Subject: Lifeline for crews working at height

We equip maintenance crews on steelwork, tanks and loading gantries. We need a self-retracting lifeline with wire rope. It hangs from an overhead anchor and hooks to the ring on the back of a harness. We expect to take 20,000 a year.

The hook must reach at least 6 m from the anchor. A user weighs up to 136 kg with tools. A fall must stop within 0.6 m, with no more than 6 kN on the body, and that includes a fall at full reach. Walking away at 1 m/s must not lock it. It must take up its own slack, and never pull on the wearer with more than 50 N.

From anchor to harness it must hold a static pull of 13.3 kN. The top connector is to be marked for 22.2 kN along its length. It goes on anchor bars up to 15 mm thick, and the hook on rings up to 16 mm. Both must shut and lock themselves, and need two separate actions to open.

Our kit lockers take 220 mm of width and 125 mm of depth. Headroom is short, so the unit may be 700 mm long at most with the rope in. People carry it up ladders in one hand: 3.5 kg without the top connector, please.

It stays outdoors in rain and dust, from -30 to 55 °C. After a fall, anyone must be able to see that the unit is finished. It often hangs out of reach, so someone below must be able to fetch the hook down.

You make safety hardware, and we would like this to run on the machines you have. I understand that your strip bender feeds 6 m at most.

Regards,
Purchasing, access equipment

---

## What a fall asks of the unit

A 136 kg user weighs 1,334 N. If the rope locks after 0.24 m of fall, he moves at √(2 × 9.81 × 0.24) = 2.2 m/s and has 320 J to lose. The pull must stay above his weight and below 6 kN, on every layer of rope.

Three load cases follow: the arrest, a static pull of 13.3 kN with all the rope out, and 22.2 kN on the top connector alone.

## Four choices that set the layout

| Question | Option | Sized at the limits | Result |
|---|---|---|---|
| How to stop | Solid lock | 6 m of 4.8 mm rope (about 0.6 MN stiffness) peaks at about 9.5 kN | over 6 kN |
| | Lock, then friction brake | 3.2 to 4.3 kN | chosen |
| Rope on the drum | Two layers | 14 turns wide: 40 mm more depth, 150 mm in all | over 125 mm |
| | Four layers of six turns | about 110 mm deep | chosen |
| Rewind spring | Inside the hub | 6 m of 0.4 mm strip gives about 12 turns there | 24 turns of rope to wind |
| | Beside the rope, in a 110 mm cup | about 30 turns | chosen |
| Load path | Two separate brackets | 6.7 kN, 47 mm off a 40 x 4 leg: about 2,900 MPa | fails |
| | Two halves tied into a stirrup | bending is shared over the top | chosen |

A brake needs rope to slip with. If the rope ended dead at full reach, the solid lock's force would return. So the drum holds 7 m: 6 m to use and 1 m of reserve.

## Drum and rewind

The hub is 74 mm across and the rope space 31 mm wide. Turns at radii of 39.4, 44.2, 49.0 and 53.8 mm hold 7.03 m.

Hook, bail and grip weigh about 5.5 N. The spring is fitted with 5.6 turns of pre-wind, which give an estimated 730 N mm: 13.6 N on the outer layer. At 6 m it gives 1,390 N mm, or 35 N.

The 6 m feed limits this spring. On 0.4 x 24 strip, 1,390 N mm is a nominal 2,170 MPa, above the strip's proof stress of 1,850. It is therefore backwound and set solid, which leaves helpful opposite stress in its skin.

## Lock and brake

Two pawls on the drum swing outward against 0.52 N springs at about 30 rad/s. That is 1.2 m/s of rope on the first layer and 1.6 m/s on the last. They meet a ratchet with eight inward teeth. Gravity may throw one pawl out first, so each pawl and pivot is sized for the whole torque.

The ratchet's web slips between two linings, pressed by a 60 mm disc spring at 7.3 kN. The plate presses hardest under the spring's rim, so the torque is 2 × 0.4 × 7.3 kN × 29 mm = 170 N m. The linings are narrow, from 28 to 36 mm radius. Even if only their outer edge bore, the innermost layer would pull 5.3 kN.

One lining is glued to the back frame, the other to a plate keyed on the shaft. Beside each lining two O-rings are glued down, one outside and one inside it, to keep water and dust out. Their 1.78 mm cord is squeezed to the lining's 1.5 mm, by 16%. The ratchet's cup surrounds plate, spring and nut, which saves depth.

## The last metre

A sleeve swaged on the rope meets a steel liner in the exit guide at 6 m. Two aluminium pins hold the liner, 1 kN each. A hanging user (1.33 kN) doesn't shear them; a fall does, and up to four turns can then run out against the brake.

With all the rope out, the drum turns until the rope pulls almost straight away from its axis. Both walls of the rope's bed in the hub therefore bend at 15 mm radius.

## Frame, housing and hook

The 4 mm frame halves overlap under the anchor eye, and two M6 screws tie them. The shells don't hang the user, but they take the brake's turning moment to the exit guide: 170 N m over about 82 mm is 2.1 kN. Lugs of the back shell, which stand in notches of the back frame, and a ribbed seat for the guide carry it. A four-finger handle stands at one side.

The hook hangs on a green aluminium ring with a 0.4 mm wall, 15.8 mm² in section. A user loads it to 84 MPa. At its yield of about 145 MPa it folds, at 2.3 kN, which is below any arrest. A cord tied to the bail fetches the hook down.

The hook opens by squeezing a lever and then pushing the gate. The carabiner needs a quarter turn of its sleeve and then a push.

## Materials and processes at 20,000 a year

| Pieces | Material | Process, and what it asks |
|---|---|---|
| Shells | ABS | injection moulded: 3 mm walls, draft, flat parting |
| Exit guide; spring lid | PA6-GF30; acetal | injection moulded; slides for the guide's neck and pin holes |
| Grip | EPDM | moulded on a mandrel that pulls out at the foot |
| Frames, pressure and pawl plates | C45 | stamped, hardened, plated: generous bends |
| Hook gate, lock lever | C45 | folded in a progressive die: one thickness |
| Drum | aluminium A380 | die cast: draft, ribs, cored pockets; bore and threads machined |
| Ratchet | stainless 420 | investment cast, hardened, friction faces ground |
| Pawls | stainless 420 | blanked, drilled, hardened |
| Linings | phenolic (bakelite) | hot pressed: flat rings |
| Shaft, carabiner gate | 42CrMo4 | turned and milled from heat-treated bar |
| Eye, bail, hook, carabiner body | 42CrMo4 | drop forged: one parting plane, stock where machined |
| Carabiner sleeve | C45 | turned, milled, broached |
| Pawl pivots; special nuts, gate and lever rivets | 42CrMo4; 23MnB4 | cold formed |
| Hinge rivet | 16MnCr5 | cold headed, case hardened, soft tail |
| Guide liner; indicator ring | stainless 303; aluminium 3003 | turned |
| Power spring | stainless 301 | coiled strip, 6 m |
| Carabiner's pusher; small springs | stainless 304; 304 and 301 | cold headed; coiled |
| Label, seal | PET | die-cut film |

Rope, cord, thimble, ferrules, swage stops, bushes, disc spring, O-rings, M20 x 1 nut, tab washer, pins and screws are bought in standard sizes.

## Building it

1. Build the hook with its bail, ring and nut. Swage the rope eye, and thread on grip, guide and liner.
2. Fit bushes, end stop, pawl plate and pawls to the drum.
3. Stack the brake with its O-rings on the shaft, set its slip torque and lock the nut. This is why the frame is split: the stack stays open from the front.
4. Add drum, spring, lid and front frame, then the eye with its carabiner. Wind the spring and let it draw the rope in.
5. Close the shells, and test payout, rewind and lock.

## Check against the brief

| Target | Verdict |
|---|---|
| Reach 6 m | met: 6.0 m of payout and 0.6 m of unit |
| Stop within 0.6 m | to be tested; estimate 0.24 m to lock, then 320 J / (3,160 − 1,334 N) = 0.18 m |
| At most 6 kN | 170 N m / 39.4 mm = 4.3 kN; to be tested; **missed** just short of full reach, where the reserve stop meets the liner while the brake slips: 4.3 + 2 = 6.3 kN; weaker pins, which still hold 1.33 kN, and a lower slip torque must be worked out |
| No lock at 1 m/s | estimate 1.2 m/s at the lowest; to be tested |
| Rewinds itself | to be tested; narrow, with an estimated 3 N left at the exit after friction and the hook's weight, of which the cord takes up to 0.7 N; a stronger gate and lever must add well under 0.2 kg, which would use up nearly all the rest |
| Pull under 50 N | 35 N at the drum; exit friction to be tested |
| 13.3 kN static | to be tested; the drum should crack at about 15.7 kN |
| Connector 22.2 kN | to be tested; hinge rivet 25.1 mm² × 600 MPa = 15 kN, against about 9 kN on the gate side; the nose hook's back, 5.5 mm deep and bent by the same force, must still be worked out; the 22.2 kN mark isn't in the model yet |
| 15 mm bar, 16 mm ring | bar met: 17.6 mm clear; ring met: 16 mm passes the nose, and the gate's tip swings 62.8 mm from its rivet over a bowl that reaches 80.4 mm from it, which leaves 17.6 mm; a bowl 3 mm shallower would let the gate shut only over rings up to about 14 mm |
| Two actions, self-locking | met on both connectors |
| 220 x 125 x 700 mm | met: 197 x 110 x 633 mm |
| 3.5 kg | **missed**: I aimed at 3.4 kg, and the pieces come to about 4.1 kg |
| Sign of a fall | to be tested; the hook should drop about 2 mm |
| Hook fetched from below | met by the cord, about 4.5 m long, for anchors up to about 7 m above the ground |
| One-hand carrying | to be tested with gloves; the handle's four finger places are 18 to 20 mm apart |
| Rain, dust, -30 to 55 °C | to be tested; two O-rings, squeezed by 16%, seal each lining of the brake; sun makes plain ABS brittle, so the shells need a stabilised grade |
| 6 m strip feed | met: the spring uses all of it |

The weight is the price of the reserve rope, the steel frame and the wide spring. I see no cheap way to save 0.6 kg: can your crews carry 4.1 kg and a little more for the hook, or shall I redesign frame and drum? The other weak spots are:

- **Power spring:** it works hard, and its life and its torque after setting need a trial.
- **Pawl springs:** each is measured and sorted by force before it is fitted, because the locking speed has little room.
- **Frame:** it should begin to yield at about 8 kN, well before it breaks.
- **Brake:** clear of the reserve stop, friction may drift between about 0.3 and 0.55 before a limit is passed, so wet and dusty tests matter. Water can take phenolic on steel below 0.3, so both linings lie between O-rings, and the slip torque is set with these in place. How well they seal after years outdoors is still to be tested.
- **Hook gate:** **missed**: it is not made for a 16 kN load on its face. ANSI Z359.12 asks for that, and only the lock lever keeps the gate from being pushed in, so stronger sections for lever, gate, rivets and nose must be worked out and tested at 16 kN, which adds weight. The standard asks the same of the carabiner's gate, for which I have no sum yet.

The model that follows doesn't have the stronger hook gate, lever, rivets and nose yet, nor the weaker shear pins, the lower slip torque and the connector's 22.2 kN mark. I can't release it until these are in, the carabiner is worked out, and hook, carabiner and sealed brake are tested. The weight waits for your answer.

design.py (build123d, millimetres) builds the pieces and their assembly, and ends with product, the parts list, where each made piece names the folder of its shop programs. Its other words: bodies: what moves as one, the first standing still; joins: how the copies of a body hold; joints: a tree, each at 0 in the pose drawn; after: joints that move first; holds_by: the pair that keeps a setting, or hand, or load; stops: copies that meet at the end of a range; loops: pins that close a linkage; couples: gears, screws, belts and cables; springs: their two ends; cables: drawn only; order: each copy with the way it comes from, and how far; show: about six seconds of the product at work; stands: false if it is held, hung or bolted down; mounted: what a wall, door or bench holds; along: threaded on before the wire is fixed; in_place: wound, tied or threaded where it sits; carries: the load of its use; yearly: how many are made in a year; spec: the ratings, loads, sizes and flows of such a product; turn: leaves its place by turning. Part 1 of 2:

FILE: design.py
"""Self-retracting lifeline: 6 m of wire rope, centrifugal lock, friction brake, carabiner and swivel snap hook."""
import functools
import math

from build123d import *


# Heights of the drum's axis, the carabiner's middle and the hook's shoulder
BLOCK_Z, CARABINER_Z, HOOK_Z = 404, 578, 125.5

# Housing: x right, y up, z to the front, from the middle of the drum
OUTLINE = [(0, 95), (22, 89.5), (43.5, 75), (57.5, 60), (69.5, 40), (78.5, 0), (70.5, -40), (47.5, -75), (27, -90), (0, -96)]
TOP, BOTTOM, HALF_WIDTH = 95, -95.5, 78.5
HALF_DEPTH, DOME, WALL, DRAFT = 54, 32, 3, 1
RIM_SCREWS = [(17.5, 81, 58, 40), (67.5, 27.5, 15, 4), (28, -81.5, -62, 4)]  # x, y, the way its recess opens, its flare
SCREW_SEAT, RECESS_R, NUT_SEAT = 10, 5, 4
HANDLE = [(-54, 57), (-77, 30, 60), (-120.5, 6, 22), (-113, -46, 150), (-96, -93.5, 22), (-52, -82, 40), (-22, -88), (-22, 0)]
FINGERS, FINGER_R = [(-90.5, -10.5), (-91, -28.5), (-85.5, -47.5), (-77, -64.5)], 11.5
HANDLE_SCREWS, HANDLE_H, HANDLE_SEAT = [(-106.5, 5), (-107, -41), (-78.5, -82)], 11, 8.5
LABEL, LABEL_Y, LABEL_T = [(0, 48.5), (10, 44.5), (25, 25), (32.5, 0)], 3, 0.3
FLUTES, FLUTE_FAN, RELIEF = 15, 98, 0.7
SEAL_AT, SEAL_WAY, SEAL_R, SEAL_W, SEAL_ARC = (59.7, -59.7), -35, 77, 12, 31
GUIDE_D, GUIDE_H = 34, 14
GUIDE_Y, GUIDE_NECK, GUIDE_KEY, GUIDE_KEY_Z, GUIDE_CORE = BOTTOM - 0.2, 21, 24, (5.2, 18.2), 11.8
LINER_D, LINER_L, LINER_BORE, LINER_BELL, LINER_MOUTH = 16, 20.5, 6.4, 10, 1.2
SHEAR_D, SHEAR_HOLE, SHEAR_L, SHEAR_Z = 3, 2.97, 6, sum(GUIDE_KEY_Z) / 2  # over two diameters from either face of the guide's square

# Rope and drum
ROPE_D, PAYOUT, RESERVE, LAYERS, TURNS = 4.8, 6000, 1000, 4, 6
HUB_R, FLANGE_R, GROOVE, FLANGE_T, BOSS_R, GUARD_R, GUARD_GAP = 37, 63.5, 15.5, 3, 14.5, 65, 44
CUP_R, CUP_WALL, CUP_TOP, LID_T, GATE_FLAT = 55, 3, 43.2, 1.2, 62
BUSH_D, BUSH_L, JOURNAL_D = 22, 12, 18
TAIL_Y, TAIL_Z, TAIL_BEND, STOP_X, STOP_D, STOP_WALL = 21.5, 6.2 - GROOVE, 15, 6, 12, 5.5
FLARE_X, FLARE, BED_W, BED_Z, BED_R, BED_T = 15.5, 55, ROPE_D + 1.2, TAIL_Z + ROPE_D / 2 + 0.2, 2.5, 5
RESERVE_D, RESERVE_L, RESERVE_Z, HUB_FLAT = 9, 10, 8, HUB_R - 1.7
HUB_WALL, RIB_T, PIVOT_WEB, RIB_ANGLES = 4.2, 3.2, 4.6, (222, 270)
STRIP_T, STRIP_W, OPEN_COILS, PACKED_COILS, PACK_R = 0.4, 24, 13, 12, 44.4
STRIP_BEND, STRIP_TAB = 2.3, 7
PLATE_T = 2.5
PLATE_Z = -GROOVE - PLATE_T

# Speed lock
PIVOT_R, PIVOT_D, PIVOT_THREAD, PAWL_T, PAWL_PLAY, PAWL_BORE, PAWL_SWING = 29, 12, 17.5, 5, 0.5, 12.3, 17.7
PAWL = [(9, 9, 8), (-9, 9, 8), (-9, -23, 1), (-4.5, -30, 0.8), (8, -13, 30)]
PIVOT_M, PIVOT_PITCH, PIVOT_RUNOUT, SOCKET_AF, SOCKET_DEPTH, STOP_M, STOP_THREAD = 10, 1.5, 1.6, 6, 4.5, 4, 10
PAWL_STOP, PLATE_POST, PAWL_POST, PAWL_SPRING_L = (16.5, -13.5), (-2.5, -26), (-5.5, -13), 25.9
POST_D, POST_NECK, PLATE_POST_L, PAWL_POST_L = 3, 1.5, 12, 8
PAWL_Z = PLATE_Z - PAWL_PLAY - PAWL_T
PAWL_POST_Z = PAWL_Z + PAWL_T
TEETH, TOOTH_R, ROOT_R, RATCHET_R, RATCHET_H, TOOTH_AT = 8, 40, 45, 48.5, 20, -50

# Brake, shaft and frame
FRAME_T, FRAME_W, FRAME_BEND, FRONT_KNEE, BACK_KNEE = 4, 40, 7.5, 60, 54
LAP_Y, LAP, LAP_M, LAP_SCREWS = 69, 25, 6, (-16.5, 16.5)
LUGS, LUG_ARC, LUG_W, LUG_T, LUG_RINGS, NOTCH_R, BACKING_R = 12, 280, 10, 2.6, (41.3, 46.5), 39.5, 48
FRONT_Z, BACK_Z = 45, -40.5
BRAKE_R, LINING_W, LINING_T, WEB_T, FACE_R, PRESSURE_T = 36, 8, 1.5, 3, 38.5, 3
O_RINGS, O_RING_D = (72.75, 50.52), 1.78  # their bores, outside and inside each lining
DISC_SPRING_D, DISC_SPRING_T, DISC_SPRING_H, TAB_T, TAB_W, TAB_R, LOCKNUT_H, THRUST_T = 60, 2.5, 2.95, 1, 4, 8.5, 6, 1.5
RATCHET_Z = BACK_Z + LINING_T
PRESSURE_Z = RATCHET_Z + WEB_T + LINING_T
TAB_Z = PRESSURE_Z + PRESSURE_T + DISC_SPRING_H
THRUST_Z = TAB_Z + TAB_T + LOCKNUT_H
BOSS_Z, TAB_SLOT = THRUST_Z + THRUST_T + 0.25, (TAB_Z - 0.5, THRUST_Z + TAB_T + 0.5)
HEAD_D, HEAD_T, KEY_D, KEY_AF, BRAKE_THREAD, RELIEF_D = 32, 4.5, 26, 20.2, 20, 18.4
HEAD_Z, KEY_END = BACK_Z - FRAME_T, PRESSURE_Z + PRESSURE_T - 0.3
CLIP_Z, CLIP_D, CLIP_T = FRONT_Z + FRAME_T + 0.2, 12, 1.3
SLOT_Y, SLOT_Z, SLOT_W, SLOT_RUN, SLOT_FLOOR = STRIP_BEND + 0.6, 30.9, 2, STRIP_W + 0.4, 0.7
END_D = 16  # the shaft's end stands in the label

# Anchor eye, from the underside of its collar
EYE_Y, EYE_R, EYE_BAR, EYE_CENTRE, COLLAR_D, COLLAR_H = TOP + 0.8, 18.5, 11, 28, 27, 7
SHANK_D, SHANK_L, SHANK_THREAD, EYE_NUT_AF, EYE_NUT_H, EYE_PIN_D = 10, 33, 21, 22, 3, 2.5
SPIGOT_D, SPIGOT_H, LAP_HOLE, EYE_PIN_Y = 15, 17, 15.8, 78  # the nut's spigot turns in the frame
EYE_NUT_Y = LAP_Y - FRAME_T - EYE_NUT_H
FINE_PITCH, FORGE_DRAFT = 1.25, 7

# Carabiner, from its middle
BAR, OVAL_R, OVAL_Y, TANG_T, TANG_Y = 10, 23, 27, 5.4, 36
HINGE, HINGE_D, NOSE_PIN_Y, NOSE_PIN_D, NOSE_TIP, TANG_TOP = (OVAL_R, -27), 4, 25.5, 3, 19, -22.5
NOSE_PIN_X = -1  # from the gate's axis, so that the nose hook has a back of 5.5
GATE_D, GATE_ENDS, SLEEVE_D, SLEEVE_ENDS, KNURL = 13, (-32, 30), 20, (-22.3, 28), (-10, 17)
TANG_SLOT, NOSE_SLOT, SLOT_ENDS, CHAMBER_D, CHAMBER, ARBOR_D = TANG_T + 1, TANG_T + 2, (-15, 17.5), 17.4, (-14, -3), 14.2
KEYWAY_W, KEYWAY_R, SLIT_Y, SLIT_RUN = 1.5, 8.6, -5, 8.5  # for the legs of the sleeve's spring
PUSHER_X, PUSHER_D, PUSHER_STEM, PUSHER_L, PUSHER_SEAT, PUSHER_WIRE, PUSHER_SPRING_L = -2.5, 5.7, 3, 13.5, (17.5, -26.5), 1.1, 27.5
PUSHER_LEAN = math.degrees(math.asin((OVAL_R + PUSHER_X - PUSHER_SEAT[0]) / PUSHER_L))
PUSHER_Y = PUSHER_SEAT[1] + PUSHER_L * math.cos(math.radians(PUSHER_LEAN))
PUSHER_SPRING_Y = PUSHER_Y + 0.4 * PUSHER_D
HORN, NOSE_PIN_HOLE, NOTCH_Y, NOSE_CATCH = (26, 30.5, -15.7), NOSE_PIN_D - 0.02, NOSE_PIN_Y - NOSE_PIN_D / 2 - 0.3, 0.8
COIL_R, COIL_WIRE, COIL_TURNS, COIL_PITCH, COIL_BEND, COIL_LEG = 8, 0.8, 8, 1.05, 1.6, 2.8
COIL_LEAD = math.degrees(math.atan2(COIL_BEND, COIL_R))
COIL_ANGLE = 360 * COIL_TURNS - 2 * COIL_LEAD  # the two legs stand in line
CARABINER_SWING, SLEEVE_TWIST = 38.5, 90

# Snap hook, from the shoulder of its stem
HOOK_BODY = [(0, -2.5, 30), (-32.5, -8, 4), (-32.5, -16.5, 4), (-13, -16.5, 4), (-13, -48, 5), (-24, -55, 5), (-29.5, -73, 12), (-27.5, -84, 30),
             (-27.5, -125.5, 27), (15, -125.5, 24), (30.5, -97, 3.8), (16, -97, 3.8), (5.5, -113.5, 10), (-18.3, -113.5, 11),
             (4, -60.5, 30), (19.5, -37, 10), (19, -24.5, 1), (25.5, -24, 3.8), (22.5, -12, 6)]
HOOK_WEB = [(-45, -16), (6.5, -16, 2), (6.5, -24, 3), (1, -29, 5), (1, -46, 10), (-13, -84, 4), (-45, -84)]
HOOK_NOSE = [(24.5, -79, 1.8), (24.5, -96, 3), (20, -104), (24, -105), (32, -90, 18), (28.8, -79, 1.8)]
HOOK_T, HOOK_WEB_T, NOSE_T = 11.2, 7.2, 7
GATE_PIVOT, LOCK_RIVET, LEVER_PIVOT, RIVET_D = (9.5, -34), (-17, -45), (-22.5, -75.5), 6
RIVET_TAIL = 5
HOOK_GATE = [(-15, 8.5), (-6, 8.5, 3), (3.5, 12, 6), (12, 1.5, 14), (36, -3, 8), (33.5, -18, 8), (-2.5, -28, 8), (-3, -52, 15), (-8, -61, 1.5), (-15, -61)]
LEVER = [(-10, 56.5), (19, 56.5, 11), (14.5, 14, 30), (8, -6.5, 6), (-10, -6.5)]
GATE_FOLD, LEVER_FOLD = (12.8, 2, 3), (8.6, 1.5, 2.3)  # gap, thickness, bend radius
GATE_GRIP, LEVER_GRIP = (gap + 2 * t for gap, t, _ in (GATE_FOLD, LEVER_FOLD))
LEVER_LEAN, LEVER_SWING, GATE_SWING, LOCK_SLOT, LOCK_ARC = 5.5, 10, 29, 6.4, 36
HOOK_SPRING_D, HOOK_WIRE, HOOK_SPRING_L, GATE_SPRING_Y, LEVER_SPRING_Y = 5.2, 1, 28, -11, 12
STEM_D, STEM_L, SHOULDER_D, SHOULDER_L = 10, 31, 16, 15
BAIL_BAR, BAIL_R, BAIL_Y, BAIL_BOSS_D, BAIL_BOSS = 7, 16, (5, 41), 17, (0.5, 14)
RING_D, RING_WALL, RING_LIP, RING_H, SWIVEL_NUT_AF, SWIVEL_NUT_H, SWIVEL_PIN_D = 13, 0.4, 0.5, 3.5, 14, 13.5, 3
SWIVEL_NUT_Y = BAIL_BOSS[1] + RING_H

# Rope eye, from the middle of the thimble's bow
THIMBLE_R, THIMBLE_T, THIMBLE_TURN, THROAT = 7.5, 1, 66, 38
FERRULE_D, FERRULE_L, FERRULES = 12, 21, (40, 66)
THIMBLE_Z = HOOK_Z + BAIL_Y[1] + BAIL_R - BAIL_BAR / 2 + THIMBLE_R - 0.7
GRIP_D, GRIP_FOOT_D, GRIP_L = 25, 35, 105
GRIP_Z = BLOCK_Z + GUIDE_Y - WALL - GRIP_L

# Tag line: the hank's waist, and the tips of its loops above and below it
CORD_D, HANK = 3.8, (-73, 148)  # a soft polyester braid with no core; it is taken as round
LOOP_R, LOOP_TURNS, WAIST_R, KNOT_R = 8, (68, 30, 55), 12.5, (BAIL_BAR + CORD_D) / 2  # each loop's bow is turned so far out of the hank's plane
LOOPS = [((-35, 113), (-22, -116)), ((-27, 114), (-17, -136)), ((-19, 121), (-9, -138)), ((-13, 128), (-3, -127)), ((-7, 118), (2, -137)),
         ((-2, 125), (6, -143)), ((3, 109), (8, -130)), ((9, 115), (10, -118))]

LOW, HIGH = (Align.CENTER, Align.CENTER, Align.MIN), (Align.CENTER, Align.CENTER, Align.MAX)


def around(radius, angle, about=(0, 0)):
    return about[0] + radius * math.cos(math.radians(angle)), about[1] + radius * math.sin(math.radians(angle))


def swung(point, angle, about=(0, 0)):
    return Vector(about) + (Vector(point) - Vector(about)).rotate(Axis.Z, angle)


def opposite(point):
    return [point, (-point[0], -point[1])]


def rounded(corners):
    """A polygon whose corners (x, y, radius) are rounded."""
    with BuildSketch() as sketch:
        Polygon(*[c[:2] for c in corners], align=None)
        for x, y, radius in (c for c in corners if len(c) > 2):
            fillet(sketch.vertices().sort_by_distance((x, y, 0))[0], radius)
    return sketch.sketch


def turned(profile, axis=Axis.Z):
    """A profile of (radius, height) corners, revolved."""
    with BuildPart() as part:
        with BuildSketch(Plane.XZ if axis == Axis.Z else Plane.XY):
            add(rounded(profile))
        revolve(axis=axis)
    return part.part


def drafted(sketch, start, end, draft=DRAFT):
    """A sketch that stands at z = start and narrows toward z = end; with a negative draft it widens."""
    near = sketch.wire()
    far = near.offset_2d(-abs(end - start) * math.tan(math.radians(draft)), Kind.INTERSECTION) if draft else near
    return Solid.make_loft([Pos(0, 0, start) * near, Pos(0, 0, end) * far], ruled=True)


def peg(radius, start, end, draft=DRAFT):
    """A cone on the z axis, with that radius at z = start."""
    return turned([(0, start), (radius, start), (radius - abs(end - start) * math.tan(math.radians(draft)), end), (0, end)])


def ring(outside, bore, height):
    with BuildPart() as part:
        Cylinder(outside / 2, height, align=LOW)
        Hole(bore / 2)
    return part.part


def oval(half, scale_x=1.0, scale_y=1.0):
    """A smooth closed outline through the points of its right half, from top to bottom."""
    points = half + [(-x, y) for x, y in half[-2:0:-1]]
    with BuildSketch() as sketch:
        with BuildLine():
            Spline(points[::-1], periodic=True)
        make_face()
        scale(by=(scale_x, scale_y, 1), about=(0, 0, 0))
    return sketch.sketch


def label_outline(margin=0.0):
    half = LABEL + [(x, -y) for x, y in LABEL[-2::-1]]
    return Pos(0, LABEL_Y) * oval(half, 1 + margin / LABEL[-1][0], 1 + margin / LABEL[0][1])


# ---------------------------------------------------------------- housing

@functools.cache
def dome(wall=0.0):
    """Half of the egg-shaped body, that much inside its skin."""
    sections = []
    for angle in range(-12 if wall else 0, 85, 6):
        z = (HALF_DEPTH - wall) * math.sin(math.radians(angle)) / math.sin(math.radians(84))
        inset = wall + (DOME - wall) * (1 - math.cos(math.radians(angle))) + 0.025 * z
        sections.append(Pos(0, 0, z) * oval(OUTLINE, 1 - inset / HALF_WIDTH, 1 - inset / TOP))
    return Solid.make_loft([s.wire() for s in sections])


def rim(inset):
    return oval(OUTLINE, 1 - inset / HALF_WIDTH, 1 - inset / TOP)


def rim_screws():
    return [(Pos(side * x, y) * Rot(0, 0, 90 + side * (way - 90)), flare) for x, y, way, flare in RIM_SCREWS for side in (1, -1)]


def recess(radius, flare, floor):
    """The pocket round a rim screw; it opens toward +x."""
    reach = 16
    apex, spread = -radius / math.sin(math.radians(flare)), math.tan(math.radians(flare))
    corners = [(apex, 0, radius), (reach, (apex - reach) * spread), (reach, (reach - apex) * spread)]
    return drafted(rounded(corners), floor, HALF_DEPTH, -DRAFT)


def window(margin=0.0):
    with BuildSketch() as sketch:
        with Locations(*FINGERS, (-70.5, -62)):
            Circle(FINGER_R + margin)
        Polygon(*FINGERS, (-70.5, -62), (-55, -50), (-72, -14), align=None)
        if not margin:
            fillet(sketch.vertices().filter_by(lambda v: v.X < -80 and v.Y < -15 or v.Y < -68), 2.5)
    return sketch.sketch


def seal_place():
    return Pos(*around(-SEAL_R - LABEL_T, SEAL_WAY, SEAL_AT)) * Rot(0, 0, SEAL_WAY) * Rot(90, 0, 0)


def seal_strip(thickness, margin=0.0):
    with BuildPart() as part:
        with BuildSketch(Plane.XZ.rotated((0, 0, -SEAL_ARC / 2 - margin))):
            with Locations((SEAL_R + thickness / 2, 0)):
                Rectangle(thickness, SEAL_W + 2 * margin)
        revolve(axis=Axis.Z, revolution_arc=SEAL_ARC + 2 * margin)
    return part.part


def ports():
    """The openings for the eye's shank and the guide's neck."""
    return [turned([(0, side * 86), (d / 2 + 0.2, side * 86), (d / 2 + 0.2, side * 150), (0, side * 150)], Axis.Y) for d, side in ((SHANK_D, 1), (GUIDE_NECK, -1))]


@functools.cache
def shell_skin():
    """The outside that both shells share."""
    with BuildPart() as handle:
        add(drafted(rounded(HANDLE), 0, HANDLE_H, 2))
        fillet(handle.edges().group_by(Axis.Z)[-1], 3)
        add(drafted(window(), 0, HANDLE_H + 1, -2), mode=Mode.SUBTRACT)
        fillet(handle.faces().sort_by(Axis.Z)[-1].inner_wires()[0].edges(), 1.5)
    with BuildPart() as relief:
        with BuildSketch(mode=Mode.PRIVATE) as pattern:
            with PolarLocations(65, FLUTES, 185 - FLUTE_FAN / 2, FLUTE_FAN, endpoint=True):
                Rectangle(45, 1.4)
            with Locations((0, TOP + 16)):
                Circle(39)
            SlotArc(Edge.make_three_point_arc((14, -58), (44.5, -3), (22, 55)), 1.4)
        add([drafted(face, HANDLE_H + 3, HALF_DEPTH + 1, -0.6) for face in pattern.faces()])
        add(dome(RELIEF), mode=Mode.SUBTRACT)
    with BuildPart() as skin:
        add(dome())
        add(relief.part, mode=Mode.SUBTRACT)
        add(handle.part)
        for d, end, inward in ((COLLAR_D - 2, TOP, -1), (GUIDE_D - 2, BOTTOM, 1)):
            add(split(turned([(0, end - inward), (d / 2, end - inward), (d / 2, end + 7 * inward), (0, end + 7 * inward)], Axis.Y), Plane.XY, mode=Mode.PRIVATE))
            with Locations(Pos(0, end) * Rot(90 * inward - DRAFT * inward, 0, 0)):
                Box(60, 60, 5, align=LOW, mode=Mode.SUBTRACT)
        loft([Pos(0, 0, HALF_DEPTH + z) * label_outline(margin) for z, margin in ((-1.5, 5), (0.8, 3.5))])
        loft([Pos(0, 0, HALF_DEPTH + z) * label_outline(margin) for z, margin in ((0, 0.4), (2, 1.2))], mode=Mode.SUBTRACT)
        add([place * recess(RECESS_R, flare, SCREW_SEAT) for place, flare in rim_screws()], mode=Mode.SUBTRACT)
        add(seal_place() * seal_strip(3, 0.3), mode=Mode.SUBTRACT)
    return skin.part


def guide_seat():
    """A floor and two cheeks, ribbed to the lower screw bosses: they take the rope's side load from the guide's square."""
    x, floor, boss = GUIDE_KEY / 2 + 0.3, GUIDE_Y + GUIDE_KEY_Z[0] - 0.2, RIM_SCREWS[2]
    half = [(x, floor), (x, boss[1] + 1.2), (boss[0], boss[1] + 1.2), (boss[0], boss[1] - 1.2), (x + 2.4, boss[1] - 1.2), (x + 2.4, BOTTOM - 5)]
    return drafted(rounded(half + [(-x, y) for x, y in half[::-1]]), -1, HALF_DEPTH, -0.6)


def rope_guard():
    """A wall close round the drum's flange, open at the frame: a slack turn can't leave the drum."""
    gap = rounded([around(GUARD_R + out, 90 + side * GUARD_GAP / 2) for out, side in ((-8, -1), (12, -1), (12, 1), (-8, 1))])
    with BuildPart() as guard:
        add(turned([(GUARD_R, GROOVE), (GUARD_R + 1.5, GROOVE), (GUARD_R + 1.9, HALF_DEPTH), (GUARD_R - 0.4, HALF_DEPTH)]))
        add(drafted(gap, GROOVE - 1, HALF_DEPTH + 1), mode=Mode.SUBTRACT)
    return guard.part

@functools.cache
def shell_room():
    """The inside that both shells share"""
    with BuildSketch() as plan:
        add(rounded(HANDLE))
        offset(amount=-WALL, kind=Kind.INTERSECTION)
    with BuildPart() as channel:
        add(drafted(plan.sketch, -1, HANDLE_H - WALL, 2))
        add([drafted(window(WALL - 0.5), -1, HANDLE_H, -2), drafted(rim(0), -1, HANDLE_H, -1)], mode=Mode.SUBTRACT)
        add([Pos(at) * peg(4.8, -1, HANDLE_H, -DRAFT) for at in HANDLE_SCREWS], mode=Mode.SUBTRACT)
    with BuildPart() as room:
        add(dome(WALL))
        for place, flare in rim_screws():
            add(place * recess(RECESS_R + 2, flare, SCREW_SEAT - 2.5), mode=Mode.SUBTRACT)
            add(place * peg(5.4, -12, SCREW_SEAT, -0.6), mode=Mode.SUBTRACT)
        add([guide_seat(), rope_guard()], mode=Mode.SUBTRACT)
        add(channel.part)
    return room.part


def lip(outer, inner, start, end):
    with BuildPart() as part:
        add(drafted(rim(outer), start, end, 0))
        add(drafted(rim(inner), start, end, 0), mode=Mode.SUBTRACT)
    return part.part

def shell_holes(front):
    """Screw holes, counterbores and nut traps, and the hole for the shaft's end."""
    holes = [place * peg(2.25, 0, SCREW_SEAT + 1, -0.5) for place, _ in rim_screws()]
    if not front:
        trap = rounded([around(4.2, 30 + 60 * k) for k in range(6)])
        return holes + [place * drafted(trap, NUT_SEAT, SCREW_SEAT + 1, -0.5) for place, _ in rim_screws()]
    bore = turned([(0, 0), (1.6, 0), (1.7, HANDLE_SEAT), (3, HANDLE_SEAT), (3.1, HANDLE_H + 1), (0, HANDLE_H + 1)])
    return holes + [Pos(at) * bore for at in HANDLE_SCREWS] + [peg(END_D / 2 + 0.2, HALF_DEPTH - WALL, HALF_DEPTH + 1, -DRAFT)]


def rebate():
    return lip(1.4, WALL + 0.3, 0, 2.2)


def tongue():
    return lip(1.6, WALL - 0.2, -2, 0)


def pilots():
    return [Pos(at) * peg(1.15, 0, HANDLE_H - 2, 0.5) for at in HANDLE_SCREWS]


def socket():
    """The ring in the back shell that takes the shaft's head."""
    r, floor = HEAD_D / 2 + 0.2, HALF_DEPTH - WALL
    return turned([(r, floor), (r + 0.1, floor - 6), (r + 1.7, floor - 6), (r + 1.8, floor)])


@functools.cache
def back_room():
    """Two rings whose lugs stand in the back frame's notches, and take the brake's torque to the exit guide."""
    top, floor = -BACK_Z - 0.8, HALF_DEPTH - 2
    with BuildPart() as rings:
        add([turned([(r - LUG_T / 2, floor), (r - LUG_T / 2 + 0.2, top), (r + LUG_T / 2 - 0.2, top), (r + LUG_T / 2, floor)]) for r in LUG_RINGS])
        add(drafted(backing_plate(0.2), FRAME_T - BACK_Z + 0.5, top, -0.6), mode=Mode.SUBTRACT)
    return shell_room() - rings.part


def make_front_shell():
    with BuildPart() as shell:
        add(shell_skin())
        add(shell_room(), mode=Mode.SUBTRACT)
        add(rebate(), mode=Mode.SUBTRACT)
        add(shell_holes(True) + ports(), mode=Mode.SUBTRACT)
    return shell.part


def make_back_shell():
    with BuildPart() as shell:
        add(shell_skin())
        add(back_room(), mode=Mode.SUBTRACT)
        add([tongue(), socket()])
        add(shell_holes(False) + pilots() + ports(), mode=Mode.SUBTRACT)
    return shell.part.mirror(Plane.XY)


def make_label():
    with BuildPart() as label:
        with BuildSketch():
            add(label_outline())
            Circle(END_D / 2 + 0.5, mode=Mode.SUBTRACT)
        extrude(amount=LABEL_T)
    return label.part


def make_seal():  # a flat film, curved here as it lies on the rim
    return seal_strip(LABEL_T)


def guide_bore():
    r, top = LINER_D / 2 + 0.1, GUIDE_KEY_Z[1]
    return turned([(0, top + 1), (r + 2, top + 1), (r + 2, top), (r, top, 1.5), (r + 0.2, -WALL), (0, -WALL)])


def guide_cores():
    """They thin the square's corners"""
    return [Pos(around(GUIDE_CORE, angle)) * peg(1.6, GUIDE_KEY_Z[1], GUIDE_KEY_Z[0] + 2) for angle in range(45, 360, 90)]


def shear_holes():
    return Pos(0, 0, SHEAR_Z) * Rot(0, 90, 0) * Cylinder(SHEAR_HOLE / 2, GUIDE_KEY, mode=Mode.PRIVATE)


def make_exit_guide():
    """From the face that meets the housing."""
    r, neck, key, (low, top) = GUIDE_D / 2, GUIDE_NECK / 2, GUIDE_KEY / 2, GUIDE_KEY_Z
    with BuildPart() as guide:
        add(turned([(r - 0.2, -GUIDE_H, 0.8), (r, 0), (neck, 0), (neck, low), (0, low), (0, -WALL), (r - WALL - 0.3, -WALL, 0.8), (r - WALL, -GUIDE_H)]))
        with BuildSketch(Plane.XY.offset(low)):
            add(rounded([(0, -key), (key, 0.3 - key, 3), (key, key - 0.3, 3), (0, key), (-key, key - 0.3, 3), (-key, 0.3 - key, 3)]))
        extrude(amount=top - low)
        add([guide_bore(), shear_holes(), *guide_cores()], mode=Mode.SUBTRACT)
    return guide.part


def liner_bell():
    """The centre of the bell mouth's arc, and the arc's ends at the top face and in the bore."""
    centre = (LINER_BORE / 2 + LINER_BELL, GUIDE_KEY_Z[1] - LINER_BELL * math.sin(math.radians(45)))
    return centre, around(LINER_BELL, 135, centre), around(LINER_BELL, 180, centre)


def make_guide_liner():
    """The rope runs over its bell mouth. In a fall at full reach the reserve stop drives it off its two shear pins, at 2 kN"""
    r, groove, low, (_, rim, throat) = LINER_D / 2, GUIDE_KEY / 2 - SHEAR_L, GUIDE_KEY_Z[1] - LINER_L, liner_bell()
    with BuildPart() as liner:
        with BuildSketch(Plane.XZ):
            with BuildLine():
                Polyline(rim, (r - 0.5, rim[1]), (r, rim[1] - 0.5), (r, low), (throat[0] + LINER_MOUTH, low), (throat[0], low + LINER_MOUTH), throat)
                TangentArc(throat, rim, tangent=(0, 1))
            make_face()
            with Locations((groove - 0.1, SHEAR_Z)):
                Rectangle(r, SHEAR_D + 0.1, align=(Align.MIN, Align.CENTER), mode=Mode.SUBTRACT)
        revolve(axis=Axis.Z)
    return liner.part


# ---------------------------------------------------------------- frame, shaft and brake

def keyhole():
    """A square with turned corners: it carries half of the brake's torque."""
    with BuildSketch() as sketch:
        Circle(KEY_D / 2 + 0.1)
        Rectangle(KEY_AF + 0.2, KEY_AF + 0.2, mode=Mode.INTERSECT)
    return sketch.sketch


def frame_run(front):
    """The inner face of a frame half in (y, z): the leg at z = 0, the knee, the slant and the top flange."""
    top, knee, depth = (LAP_Y, FRONT_KNEE, FRONT_Z) if front else (LAP_Y - FRAME_T, BACK_KNEE, -BACK_Z)
    return [(0, 0), (knee, 0), (top, knee - top), (top, -depth - LAP)], depth


def backing_plate(margin=0.0):
    """The back frame's foot, which backs the brake."""
    with BuildSketch() as plate:
        Circle(BACKING_R + 5 * margin)
        with PolarLocations(BACKING_R, LUGS, 270 - LUG_ARC / 2, LUG_ARC, endpoint=True):
            RectangleRounded(2 * (BACKING_R - NOTCH_R), LUG_W - 2 * margin, 0.6, mode=Mode.SUBTRACT)
    return plate.sketch


def frame_foot(front):
    return Circle(FRAME_W / 2, mode=Mode.PRIVATE) if front else backing_plate()


def frame_half(front):
    """The two top flanges are screwed together, so that the halves work as one stirrup."""
    run, depth = frame_run(front)
    lead = FRAME_T * math.tan(math.radians(22.5))
    _, knee, crown, end = run
    outer = [(end[0] + FRAME_T, end[1]), (crown[0] + FRAME_T, crown[1] + lead, FRAME_BEND + FRAME_T), (knee[0] + lead, FRAME_T, FRAME_BEND + FRAME_T), (0, FRAME_T)]
    with BuildPart() as frame:
        with BuildSketch(Plane.YZ):
            add(rounded([(0, 0), (*knee, FRAME_BEND), (*crown, FRAME_BEND), end] + outer))
        extrude(amount=FRAME_W / 2, both=True)
        fillet(frame.edges().filter_by(Axis.Y).group_by(Axis.Z)[0], 6)
        with BuildSketch():
            add(frame_foot(front))
        extrude(amount=FRAME_T)
        with Locations(Pos(0, LAP_Y, -depth) * Rot(90, 0, 0)):
            Cylinder(LAP_HOLE / 2, 4 * FRAME_T, mode=Mode.SUBTRACT)
            with Locations([(0, z) for z in LAP_SCREWS]):
                Cylinder((LAP_M + 0.6 * front) / 2, 4 * FRAME_T, mode=Mode.SUBTRACT)
        with BuildSketch():
            if front:
                Circle(END_D / 2 + 0.05)
            else:
                add(keyhole())
        extrude(amount=FRAME_T, mode=Mode.SUBTRACT)
    return frame.part


def make_front_frame():
    return frame_half(True)


def make_back_frame():
    return frame_half(False)


def shaft_profile():
    """From the front end to the head."""
    end, journal, thread, key, head = END_D / 2 - 0.05, JOURNAL_D / 2 - 0.025, BRAKE_THREAD / 2, KEY_D / 2 - 0.05, HEAD_D / 2
    tip = HALF_DEPTH + LABEL_T
    return [(end - 0.5, tip), (end, tip - 0.5), (end, FRONT_Z), (journal - 0.3, FRONT_Z), (journal, FRONT_Z - 0.3), (journal, THRUST_Z), (thread - 0.6, THRUST_Z),
            (thread, THRUST_Z - 0.6), (thread, KEY_END), (key, KEY_END), (key, HEAD_Z), (head, HEAD_Z), (head, HEAD_Z - HEAD_T)]


def make_shaft():
    profile = shaft_profile()
    with BuildPart() as shaft:
        add(turned([(0, profile[0][1] - 2.6), (1.5, profile[0][1]), *profile, (0, profile[-1][1])]))
        add(Pos(0, 0, CLIP_Z) * ring(JOURNAL_D, CLIP_D, CLIP_T + 0.05), mode=Mode.SUBTRACT)
        add(Pos(0, 0, KEY_END) * ring(KEY_D, RELIEF_D, 2), mode=Mode.SUBTRACT)
        with Locations((0, 0, HEAD_Z)), PolarLocations(KEY_AF / 2 + 5, 4):
            Box(10, KEY_D, KEY_END - HEAD_Z, align=LOW, mode=Mode.SUBTRACT)
        with BuildSketch(Plane.YZ.offset(SLOT_FLOOR)):
            with Locations((SLOT_Y, SLOT_Z)):
                SlotCenterToCenter(SLOT_RUN, SLOT_W, rotation=90)
        with BuildSketch(Plane.YZ.offset(TAB_R - 0.2)):
            SlotCenterPoint((0, sum(TAB_SLOT) / 2), (0, TAB_SLOT[1]), TAB_W)
        extrude(amount=JOURNAL_D, mode=Mode.SUBTRACT)
    return shaft.part


def make_friction_disc():
    """A narrow ring under the disc spring's rim: the friction radius stays near 29 however the plates dish."""
    return ring(2 * BRAKE_R, 2 * (BRAKE_R - LINING_W), LINING_T)


def make_pressure_plate():
    with BuildPart() as plate:
        with BuildSketch():
            Circle(FACE_R)  # wide enough for the outer O-ring
            add(keyhole(), mode=Mode.SUBTRACT)
        extrude(amount=PRESSURE_T)
    return plate.part


def make_ratchet(stock=0.0):
    """A cup with inward teeth; its bare, ground web slips between the two linings."""
    pitch, land = 360 / TEETH, 0.5
    with BuildPart() as ratchet:
        with Locations((0, 0, land)):
            Cylinder(RATCHET_R, RATCHET_H - land, align=LOW)
        with BuildSketch(Plane.XY.offset(WEB_T - land)) as teeth:
            with BuildLine():
                for face in (TOOTH_AT + k * pitch for k in range(TEETH)):
                    Line(around(TOOTH_R, face), around(ROOT_R, face))
                    ThreePointArc(around(ROOT_R, face), around(ROOT_R - 1.2, face + pitch / 2), around(TOOTH_R, face + pitch))
            make_face()
            fillet(teeth.vertices(), 0.6)
        extrude(amount=RATCHET_H, mode=Mode.SUBTRACT)
        fillet(ratchet.edges().group_by(Axis.Z)[1], 0.5)
        with Locations((0, 0, -stock)):
            Cylinder(FACE_R, WEB_T + 2 * stock, align=LOW)
        Hole(KEY_D / 2 + 0.1 - stock)
    return ratchet.part


def make_disc_spring():  # 4.3 high when free; as set 7.3 kN, for a slip torque of 170 N m
    r, h, t = DISC_SPRING_D / 2, DISC_SPRING_H, DISC_SPRING_T
    return turned([(10.25, h), (10.25, h - t), (r - 1, 0), (r, 0), (r, t), (11.25, h)])


def make_tab_washer():  # MB4; one tab is bent up into a slot of the nut
    with BuildPart() as washer:
        with BuildSketch():
            Circle(13)
            with PolarLocations(15, 10, 180 + 360 / 11, 3600 / 11):
                Rectangle(6, TAB_W - 0.2)
            Circle(BRAKE_THREAD / 2 + 0.1, mode=Mode.SUBTRACT)
            with Locations((TAB_R, 0), (-15.2, 0)):
                Rectangle(3, TAB_W - 0.2, align=(Align.MIN, Align.CENTER))
        extrude(amount=TAB_T)
        with Locations((-14.7, 0)):
            Box(TAB_T, TAB_W - 0.2, 4, align=LOW)
    return washer.part


def make_brake_nut():  # KM4
    with BuildPart() as nut:
        add(ring(32, BRAKE_THREAD, LOCKNUT_H))
        with PolarLocations(16, 4):
            Box(4, 4, 3 * LOCKNUT_H, mode=Mode.SUBTRACT)
    return nut.part


# ---------------------------------------------------------------- drum and speed lock

def hub_plan():
    """The pockets between the hub's ribs, its screw bosses and the wall that the rope's end stop bears on; the first lies behind the rope's bed."""
    stop = math.degrees(math.atan2(PAWL_STOP[1], PAWL_STOP[0]))
    with BuildSketch() as plan:
        Circle(HUB_R - HUB_WALL)
        Circle(BOSS_R + 0.1, mode=Mode.SUBTRACT)
        with PolarLocations(HUB_R, 2):
            SlotCenterToCenter(2 * (HUB_R - PIVOT_R), PIVOT_M + 6, mode=Mode.SUBTRACT)
        with Locations(opposite(PAWL_STOP)):
            Circle(3.4, mode=Mode.SUBTRACT)
        Rectangle(2 * HUB_R, PIVOT_WEB, mode=Mode.SUBTRACT)
        with Locations([Rot(0, 0, angle) for angle in (stop, stop + 180, *RIB_ANGLES)]):
            Rectangle(HUB_R, RIB_T, align=(Align.MIN, Align.CENTER), mode=Mode.SUBTRACT)
        with Locations((STOP_X + 0.2, 0)):
            Rectangle(STOP_WALL, HUB_R, align=Align.MIN, mode=Mode.SUBTRACT)
        with Locations((STOP_X + 0.2, TAIL_Y - BED_W / 2)):  # a rib ties that wall to the barrel, in line with the rope
            Rectangle(HUB_R, RIB_T, align=(Align.MIN, Align.MAX), mode=Mode.SUBTRACT)
        fillet(plan.vertices(), 1.6)
    return plan.faces().sort_by_distance((FLARE_X, TAIL_Y, 0))


def hub_pockets():
    with BuildPart() as pockets:
        add([drafted(face, -GROOVE, GROOVE, 1.5) for face in hub_plan()[1:]])
        fillet(pockets.edges().group_by(Axis.Z)[-1], 0.6)
    return pockets.part


def bed_pocket():
    """Cored from the spring's side, so that the rope's bed and both its walls are solid."""
    with BuildPart() as pocket:
        add(drafted(hub_plan()[0], GROOVE + FLANGE_T, BED_Z + BED_T, 1.5))
        fillet(pocket.edges().group_by(Axis.Z)[0], 1)
    return pocket.part


def tail_slot():
    """The rope's bed, from its end stop out of the hub. The inner wall bends round into the barrel.
    The outer wall flares: with all the rope out, the drum turns until the pull points away from its axis."""
    half = BED_W / 2
    corner = (math.sqrt((HUB_R - 0.5) ** 2 - (TAIL_Y - half) ** 2), TAIL_Y - half)
    away = around(15, math.degrees(math.atan2(corner[1], corner[0])) - 90, corner)
    lip = (FLARE_X, TAIL_Y + half)
    plan = [(0, corner[1]), (*corner, TAIL_BEND), away, (HUB_R + 15, lip[1]), around(15, FLARE, lip), (*lip, TAIL_BEND), (0, lip[1])]
    with BuildPart() as slot:
        add(drafted(rounded(plan), -GROOVE - 1, BED_Z, 2))
        fillet(slot.edges().group_by(Axis.Z)[-1], BED_R)
    return slot.part


def drum_blank():
    """The drum without its holes."""
    face, lean, cup = GROOVE + FLANGE_T, math.tan(math.radians(2)), CUP_R + CUP_WALL
    section = [(0, BOSS_Z), (BOSS_R - 0.15, BOSS_Z), (BOSS_R, -GROOVE), (HUB_R - 0.6, -GROOVE), (HUB_R, GROOVE, 1), (FLANGE_R - 0.2, GROOVE, 1), (FLANGE_R, face),
               (cup, face, 1), (cup - 0.45, CUP_TOP), (CUP_R + (CUP_TOP - face) * lean, CUP_TOP), (CUP_R, face, 0.8), (0, face)]
    with BuildPart() as drum:
        add(turned(section))
        add([hub_pockets(), bed_pocket(), tail_slot()], mode=Mode.SUBTRACT)
        with Locations(Pos(GATE_FLAT, 0, face) * Rot(0, 91.5, 0)):  # where the casting's gate is trimmed
            Box(10, 40, 5, align=LOW, mode=Mode.SUBTRACT)
        with BuildSketch(Plane.YZ):  # a flat for the reserve stop
            Polygon((-HUB_FLAT, GROOVE - 2), (0.6 - HUB_FLAT, -GROOVE), (-HUB_R - 1, -GROOVE), (-HUB_R - 1, GROOVE - 1.5), align=None)
        extrude(amount=HUB_R, both=True, mode=Mode.SUBTRACT)
        slit = rounded([(CUP_R - 2, -3), (cup + 2, -3), (cup + 2, -0.9), (CUP_R - 2, -0.9)])  # the spring hooks round its edge
        add(drafted(slit, face, CUP_TOP + 1, -2), mode=Mode.SUBTRACT)
    return drum.part


def make_drum():
    with BuildPart() as drum:
        add(drum_blank())
        Hole(BUSH_D / 2)
        with Locations([Pos(*at, -GROOVE) * Rot(180, 0, 0) for at in opposite((PIVOT_R, 0))]):
            CounterBoreHole((PIVOT_M - PIVOT_PITCH) / 2, PIVOT_M / 2, PIVOT_THREAD, 2 * GROOVE + FLANGE_T)
        with Locations([Pos(*at, -GROOVE) * Rot(180, 0, 0) for at in opposite(PAWL_STOP)]):
            CounterBoreHole(1.65, STOP_M / 2, STOP_THREAD, STOP_THREAD + 3)
    return drum.part


def make_spring_lid():  # shut in by the front frame, on which its boss takes the drum's end thrust
    r, bore, boss = CUP_R + CUP_WALL - 0.4, JOURNAL_D / 2 + 0.25, FRONT_Z - CUP_TOP - 0.3
    return turned([(bore, 0), (r, 0), (r - 0.1, LID_T, 0.5), (14, LID_T), (13, boss), (bore, boss)])


def spiral_radii():
    """The power spring's half turns, from the shaft outward."""
    inner, outer = JOURNAL_D / 2 + 1.6, CUP_R - 0.6
    return ([inner + (PACK_R - inner) * k / (2 * OPEN_COILS) for k in range(2 * OPEN_COILS)]
            + [PACK_R + (outer - PACK_R) * k / (2 * PACKED_COILS) for k in range(2 * PACKED_COILS + 1)])


def make_power_spring():  # its coils lie on each other, and are drawn apart
    """6 m of backwound strip, EN 10151 temper C1900, stress relieved to a proof stress of 1850 MPa.

    Let go in its cup it has 19.4 turns, fitted 25, with the rope out 45, with the reserve out 49, and solid 49.7.
    It gives 730 N mm with the rope home and 1390 at 6 m: 13.6 to 35 N on the rope, against 5.5 N of hook, bail and grip.
    It is set solid at 1.27 times its yield moment, which leaves 500 MPa of opposite stress in its skin:
    there it works between 640 and 1660 MPa (1140 to 2160 nominal)."""
    ends = [r * (-1) ** k for k, r in enumerate(spiral_radii())]
    with BuildPart() as spring:
        with BuildSketch():
            with BuildLine():
                for side in (STRIP_T / 2, -STRIP_T / 2):
                    for a, b in zip(ends, ends[1:]):
                        CenterArc(((a + b) / 2, 0), abs(a - b) / 2 + side, 180 * (a > 0), 180)
                    CenterArc((ends[0] - STRIP_BEND, 0), STRIP_BEND + side, 0, 90)
                    CenterArc((ends[-1] + STRIP_BEND, 0), STRIP_BEND - side, 180, 180)
                for start in (Pos(ends[0] - STRIP_BEND, STRIP_BEND) * Rot(0, 0, 180), Pos(ends[-1] + 2 * STRIP_BEND, 0) * Rot(0, 0, 90)):
                    Polyline(*[(start * Pos(x, side * STRIP_T / 2)).position for x, side in ((0, -1), (STRIP_TAB, -1), (STRIP_TAB, 1), (0, 1))])
            make_face()
        extrude(amount=STRIP_W)
    return spring.part


def make_pawl_plate():
    with BuildPart() as plate:
        add(ring(2 * FLANGE_R, 2 * BOSS_R + 0.5, PLATE_T))
        for at, d in plate_holes():
            with Locations(at):
                Hole(d / 2)
    return plate.part


def plate_holes():
    return [(at, d) for point, d in (((PIVOT_R, 0), PIVOT_M + 0.2), (PAWL_STOP, STOP_M + 0.5), (PLATE_POST, POST_D)) for at in opposite(point)]


def make_pawl():
    """Speed and its own weight swing it into the ratchet at 30 rad/s: 1.6 m/s of rope on a full drum, 1.2 on the first layer."""
    with BuildPart() as pawl:
        with BuildSketch():
            add(rounded(PAWL))
        extrude(amount=PAWL_T)
        Hole(PAWL_BORE / 2)
        with Locations(PAWL_POST):
            Hole(POST_D / 2)
    return pawl.part


def pivot_profile(shank):
    """From the tip to the head; the shoulder bears on z = 0."""
    neck, head = PAWL_T + 2 * PAWL_PLAY, PIVOT_D / 2 + 1.5
    return [(0, -PIVOT_THREAD), (shank / 2, -PIVOT_THREAD), (shank / 2, 0), (PIVOT_D / 2, 0), (PIVOT_D / 2, neck), (head, neck), (head, neck + 2.2), (head - 0.5, neck + 2.7), (0, neck + 2.7)]


def make_pawl_pivot():
    with BuildPart() as pivot:
        add(turned(pivot_profile(PIVOT_M)))
        with BuildSketch(pivot.faces().sort_by(Axis.Z)[-1]):
            RegularPolygon(SOCKET_AF / 2, 6, major_radius=False)
        extrude(amount=-SOCKET_DEPTH, mode=Mode.SUBTRACT)
    return pivot.part


def spring_post(length):  # DIN 1469: the spring's loop lies in the neck
    r, neck = POST_D / 2, length - POST_NECK
    return turned([(0, 0), (r, 0), (r, neck - 0.5), (r / 2, neck - 0.5), (r / 2, neck + 0.5), (r, neck + 0.5), (r, length), (0, length)])


def reserve_stop():
    """Swaged on the rope: it meets the guide's liner when the working length is out, and the reserve stays on the drum."""
    return Pos(-RESERVE_L / 2, -HUB_FLAT - RESERVE_D / 2, RESERVE_Z) * Rot(0, 90, 0) * ring(RESERVE_D, ROPE_D, RESERVE_L)

def make_rope_coil():
    """Working length and reserve as they lie on the drum, with the tail in the hub."""
    top = HUB_R + (LAYERS - 0.5) * ROPE_D
    with BuildPart() as coil:
        with BuildSketch(Plane.XZ):
            with Locations((HUB_R, 0)):
                RectangleRounded(top - HUB_R, 2 * GROOVE - 0.1, 1.2, align=(Align.MIN, Align.CENTER))
            with Locations((top, 0)), GridLocations(0, ROPE_D + 0.15, 1, TURNS):
                Circle(ROPE_D / 2)
        revolve(axis=Axis.Z)
        with BuildSketch(Plane.YZ.offset(STOP_X - 15)):
            with Locations((TAIL_Y, TAIL_Z)):
                Circle(ROPE_D / 2)
        extrude(amount=HUB_R + 6)
        add(reserve_stop(), mode=Mode.SUBTRACT)
    return coil.part


# ---------------------------------------------------------------- anchor eye and carabiner

def eye_blank(shank):
    with BuildPart() as eye:
        with Locations((0, EYE_CENTRE)):
            Torus(EYE_R, EYE_BAR / 2)
        add(turned([(0, COLLAR_H + 4.5), (COLLAR_D / 2, COLLAR_H - 1, 3), *shank], Axis.Y))
    return eye.part


def make_anchor_eye():
    r = SHANK_D / 2
    with BuildPart() as eye:
        add(eye_blank([(COLLAR_D / 2, 0), (r, 0, 0.4), (r, 1 - SHANK_L), (r - 1, -SHANK_L), (0, -SHANK_L)]))
        with Locations((0, EYE_PIN_Y - EYE_Y)):
            Hole(EYE_PIN_D / 2)
    return eye.part

def nut_profile(across, height):
    r = across / math.sqrt(3)
    return [(0, 0), (across / 2, 0), (r, 0.7), (r, height - 0.7), (across / 2, height), (0, height)]


def hex_nut(across, bore, height, pin=0.0):
    with BuildPart() as nut:
        with BuildSketch():
            RegularPolygon(across / 2, 6, major_radius=False)
        extrude(amount=height)
        add(turned([(r * 1.002, z) for r, z in nut_profile(across, height)]), mode=Mode.INTERSECT)
        Hole(bore / 2)
        if pin:
            with Locations(Pos(0, 0, height / 2) * Rot(90, 0, 0)):
                Hole(pin / 2)
    return nut.part


def make_eye_nut():  # a sleeve nut: its low head stays clear of the rope, and it is pinned above the frame
    with BuildPart() as nut:
        add(hex_nut(EYE_NUT_AF, SHANK_D, EYE_NUT_H))
        with Locations((0, 0, EYE_NUT_H)):
            add(ring(SPIGOT_D, SHANK_D, SPIGOT_H))
        with Locations(Pos(0, 0, EYE_PIN_Y - EYE_NUT_Y) * Rot(90, 0, 0)):
            Hole(EYE_PIN_D / 2)
    return nut.part


def carabiner_blank():
    """The bar with its two flattened tangs. The heel's horn enters the sleeve's lower slot, and keeps it unlocked until the gate has shut."""
    inner, outer, (near, far, horn) = OVAL_R - 6, OVAL_R + 6, HORN
    nose = [(OVAL_R + NOSE_PIN_X - 0.5, NOSE_TIP, 1), (outer, NOSE_TIP, 1), (outer, 30, 15), (OVAL_R + 2.5, TANG_Y + 2), (inner - 1, TANG_Y - 1), (inner, 27.5, 3)]
    x, y = PUSHER_SEAT
    heel = [(x + 1.8, TANG_TOP, 1.5), (x + 0.5, y + 0.2, 0.5), (x - 1.3, y + 0.2, 0.6), (inner - 1, 1 - TANG_Y), (OVAL_R + 2.5, -TANG_Y - 2), (outer, -30, 15), (outer, TANG_TOP, 10),
            (far, horn, 1), (near, horn, 1), (near - 1, TANG_TOP, 1)]
    with BuildPart() as body:
        with BuildLine():
            top = CenterArc((0, OVAL_Y), OVAL_R, 15, 165)
            Line((-OVAL_R, OVAL_Y), (-OVAL_R, -OVAL_Y))
            CenterArc((0, -OVAL_Y), OVAL_R, 180, 165)
        with BuildSketch(Plane(top @ 0, z_dir=top % 0)):
            Circle(BAR / 2)
        sweep()
        with BuildSketch(Plane.YZ.offset(5)):
            add(rounded([(-TANG_Y, TANG_T / 2), (TANG_Y, TANG_T / 2), (TANG_Y + 4, BAR / 2 + 1), (-TANG_Y - 4, BAR / 2 + 1)]))
            mirror(about=Plane.XZ)
        extrude(amount=OVAL_R + BAR, mode=Mode.SUBTRACT)
        add([drafted(rounded(tang), 0, side * TANG_T / 2, FORGE_DRAFT) for tang in (nose, heel) for side in (1, -1)])
    return body.part


def notches():
    """Mouth, end and width of the nose pin's way in, of the catch that it drops into under load, and of the pusher's seat."""
    end, width = (OVAL_R + NOSE_PIN_X - 0.25, NOSE_PIN_Y), NOSE_PIN_D + 0.5
    return [(around(10, 184, end), end, width), (end, around(NOSE_CATCH, 270, end), width), (around(8, 90 - PUSHER_LEAN, PUSHER_SEAT), PUSHER_SEAT, PUSHER_STEM + 0.1)]


def make_carabiner_body():
    with BuildPart() as body:
        add(carabiner_blank())
        with BuildSketch():
            for mouth, end, width in notches():
                SlotCenterPoint((Vector(mouth) + Vector(end)) / 2, end, width)
            with Locations(HINGE):
                Circle(HINGE_D / 2 + 0.1)
        extrude(amount=BAR, both=True, mode=Mode.SUBTRACT)
    return body.part


def gate_profile():
    """From the nose end to the hinge end."""
    r, collar, arbor = GATE_D / 2, CHAMBER_D / 2 - 0.1, ARBOR_D / 2
    return [(r - 0.8, GATE_ENDS[1]), (r, GATE_ENDS[1] - 0.8), (r, CHAMBER[1]), (arbor, CHAMBER[1]), (arbor, CHAMBER[0]), (collar, CHAMBER[0]),
            (collar, SLEEVE_ENDS[0]), (r, SLEEVE_ENDS[0]), (r, GATE_ENDS[0] + 0.8), (r - 0.8, GATE_ENDS[0])]


def make_carabiner_gate():
    with BuildPart() as gate:
        add(turned([(0, GATE_ENDS[1]), *gate_profile(), (0, GATE_ENDS[0])]))
        for z, align in zip(SLOT_ENDS, (HIGH, LOW)):
            with Locations((0, 0, z)):
                Box(SLEEVE_D, TANG_SLOT, 20, align=align, mode=Mode.SUBTRACT)
        with Locations((PUSHER_X, 0, PUSHER_SPRING_Y + PUSHER_SPRING_L)):
            Cylinder(PUSHER_D / 2 + 0.1, 60, align=HIGH, mode=Mode.SUBTRACT)
        with Locations((0, -COIL_R - 1.1, SLEEVE_ENDS[0])):
            Box(KEYWAY_W, 4, CHAMBER[0] - SLEEVE_ENDS[0], align=LOW, mode=Mode.SUBTRACT)
        for x, z, d in ((0, HINGE[1], HINGE_D + 0.1), (NOSE_PIN_X, NOSE_PIN_Y, NOSE_PIN_HOLE)):
            with Locations(Pos(x, 0, z) * Rot(90, 0, 0)):
                Hole(d / 2)
    return gate.part


def make_hinge_rivet():
    return rivet(HINGE_D, GATE_D)


def make_pusher():
    """A strut: its tip rocks in the heel's seat, and its ball rides under the spring in the gate's bore"""
    with BuildPart() as pusher:
        Sphere(PUSHER_STEM / 2)
        Cylinder(PUSHER_STEM / 2, PUSHER_L, align=LOW)
        with Locations((0, 0, PUSHER_L)):
            Sphere(PUSHER_D / 2)
    return pusher.part


def sleeve_profile():
    """The outside, from the hinge end; the band between is knurled."""
    (low, high), r = SLEEVE_ENDS, SLEEVE_D / 2
    return [(r - 0.6, low), (r - 0.2, low + 0.4), (r - 0.2, KNURL[0] - 0.5), (r, KNURL[0]), (r, KNURL[1]), (r - 0.2, KNURL[1] + 0.5), (r - 0.2, high)]


def make_carabiner_sleeve():
    (low, high), r, bore = SLEEVE_ENDS, SLEEVE_D / 2, GATE_D / 2 + 0.1
    with BuildPart() as sleeve:
        add(turned([(CHAMBER_D / 2, low), *sleeve_profile(), (bore, high), (bore, CHAMBER[1] + 0.2), (bore + 0.2, CHAMBER[1]), (CHAMBER_D / 2, CHAMBER[1])]))
        for z, width, align in zip(SLOT_ENDS, (TANG_SLOT, NOSE_SLOT), (HIGH, LOW)):
            with Locations((0, -r, z)):
                Box(width, r, 20, align=align, mode=Mode.SUBTRACT)
        with Locations((NOSE_PIN_X - NOSE_PIN_D / 2, -NOSE_PIN_X - NOSE_PIN_D / 2, NOTCH_Y)):
            Box(SLEEVE_D, SLEEVE_D, 20, align=Align.MIN, mode=Mode.SUBTRACT)
        with Locations((0, -KEYWAY_R / 2)):
            Box(KEYWAY_W, KEYWAY_R, 100, mode=Mode.SUBTRACT)
        with BuildSketch(Plane.XZ.offset(COIL_R)):
            with Locations((0, SLIT_Y)):
                SlotCenterToCenter(SLIT_RUN, KEYWAY_W, rotation=90)
        extrude(amount=r, mode=Mode.SUBTRACT)
    return sleeve.part


def make_sleeve_spring():
    with BuildPart() as spring:
        with BuildLine() as wire:
            coil = Helix(COIL_PITCH, COIL_PITCH * COIL_ANGLE / 360, COIL_R)
            for end, way in ((0, -1), (1, 1)):
                bend = TangentArc(coil @ end, coil @ end + (coil % end + (0, 0, 1)) * way * COIL_BEND, tangent=way * (coil % end))
                Line(bend @ 1, bend @ 1 + (bend % 1) * COIL_LEG)
        path = wire.wire()
        with BuildSketch(Plane(path @ 0, z_dir=path % 0)):
            Circle(COIL_WIRE / 2)
        sweep(path=path)
    return spring.part
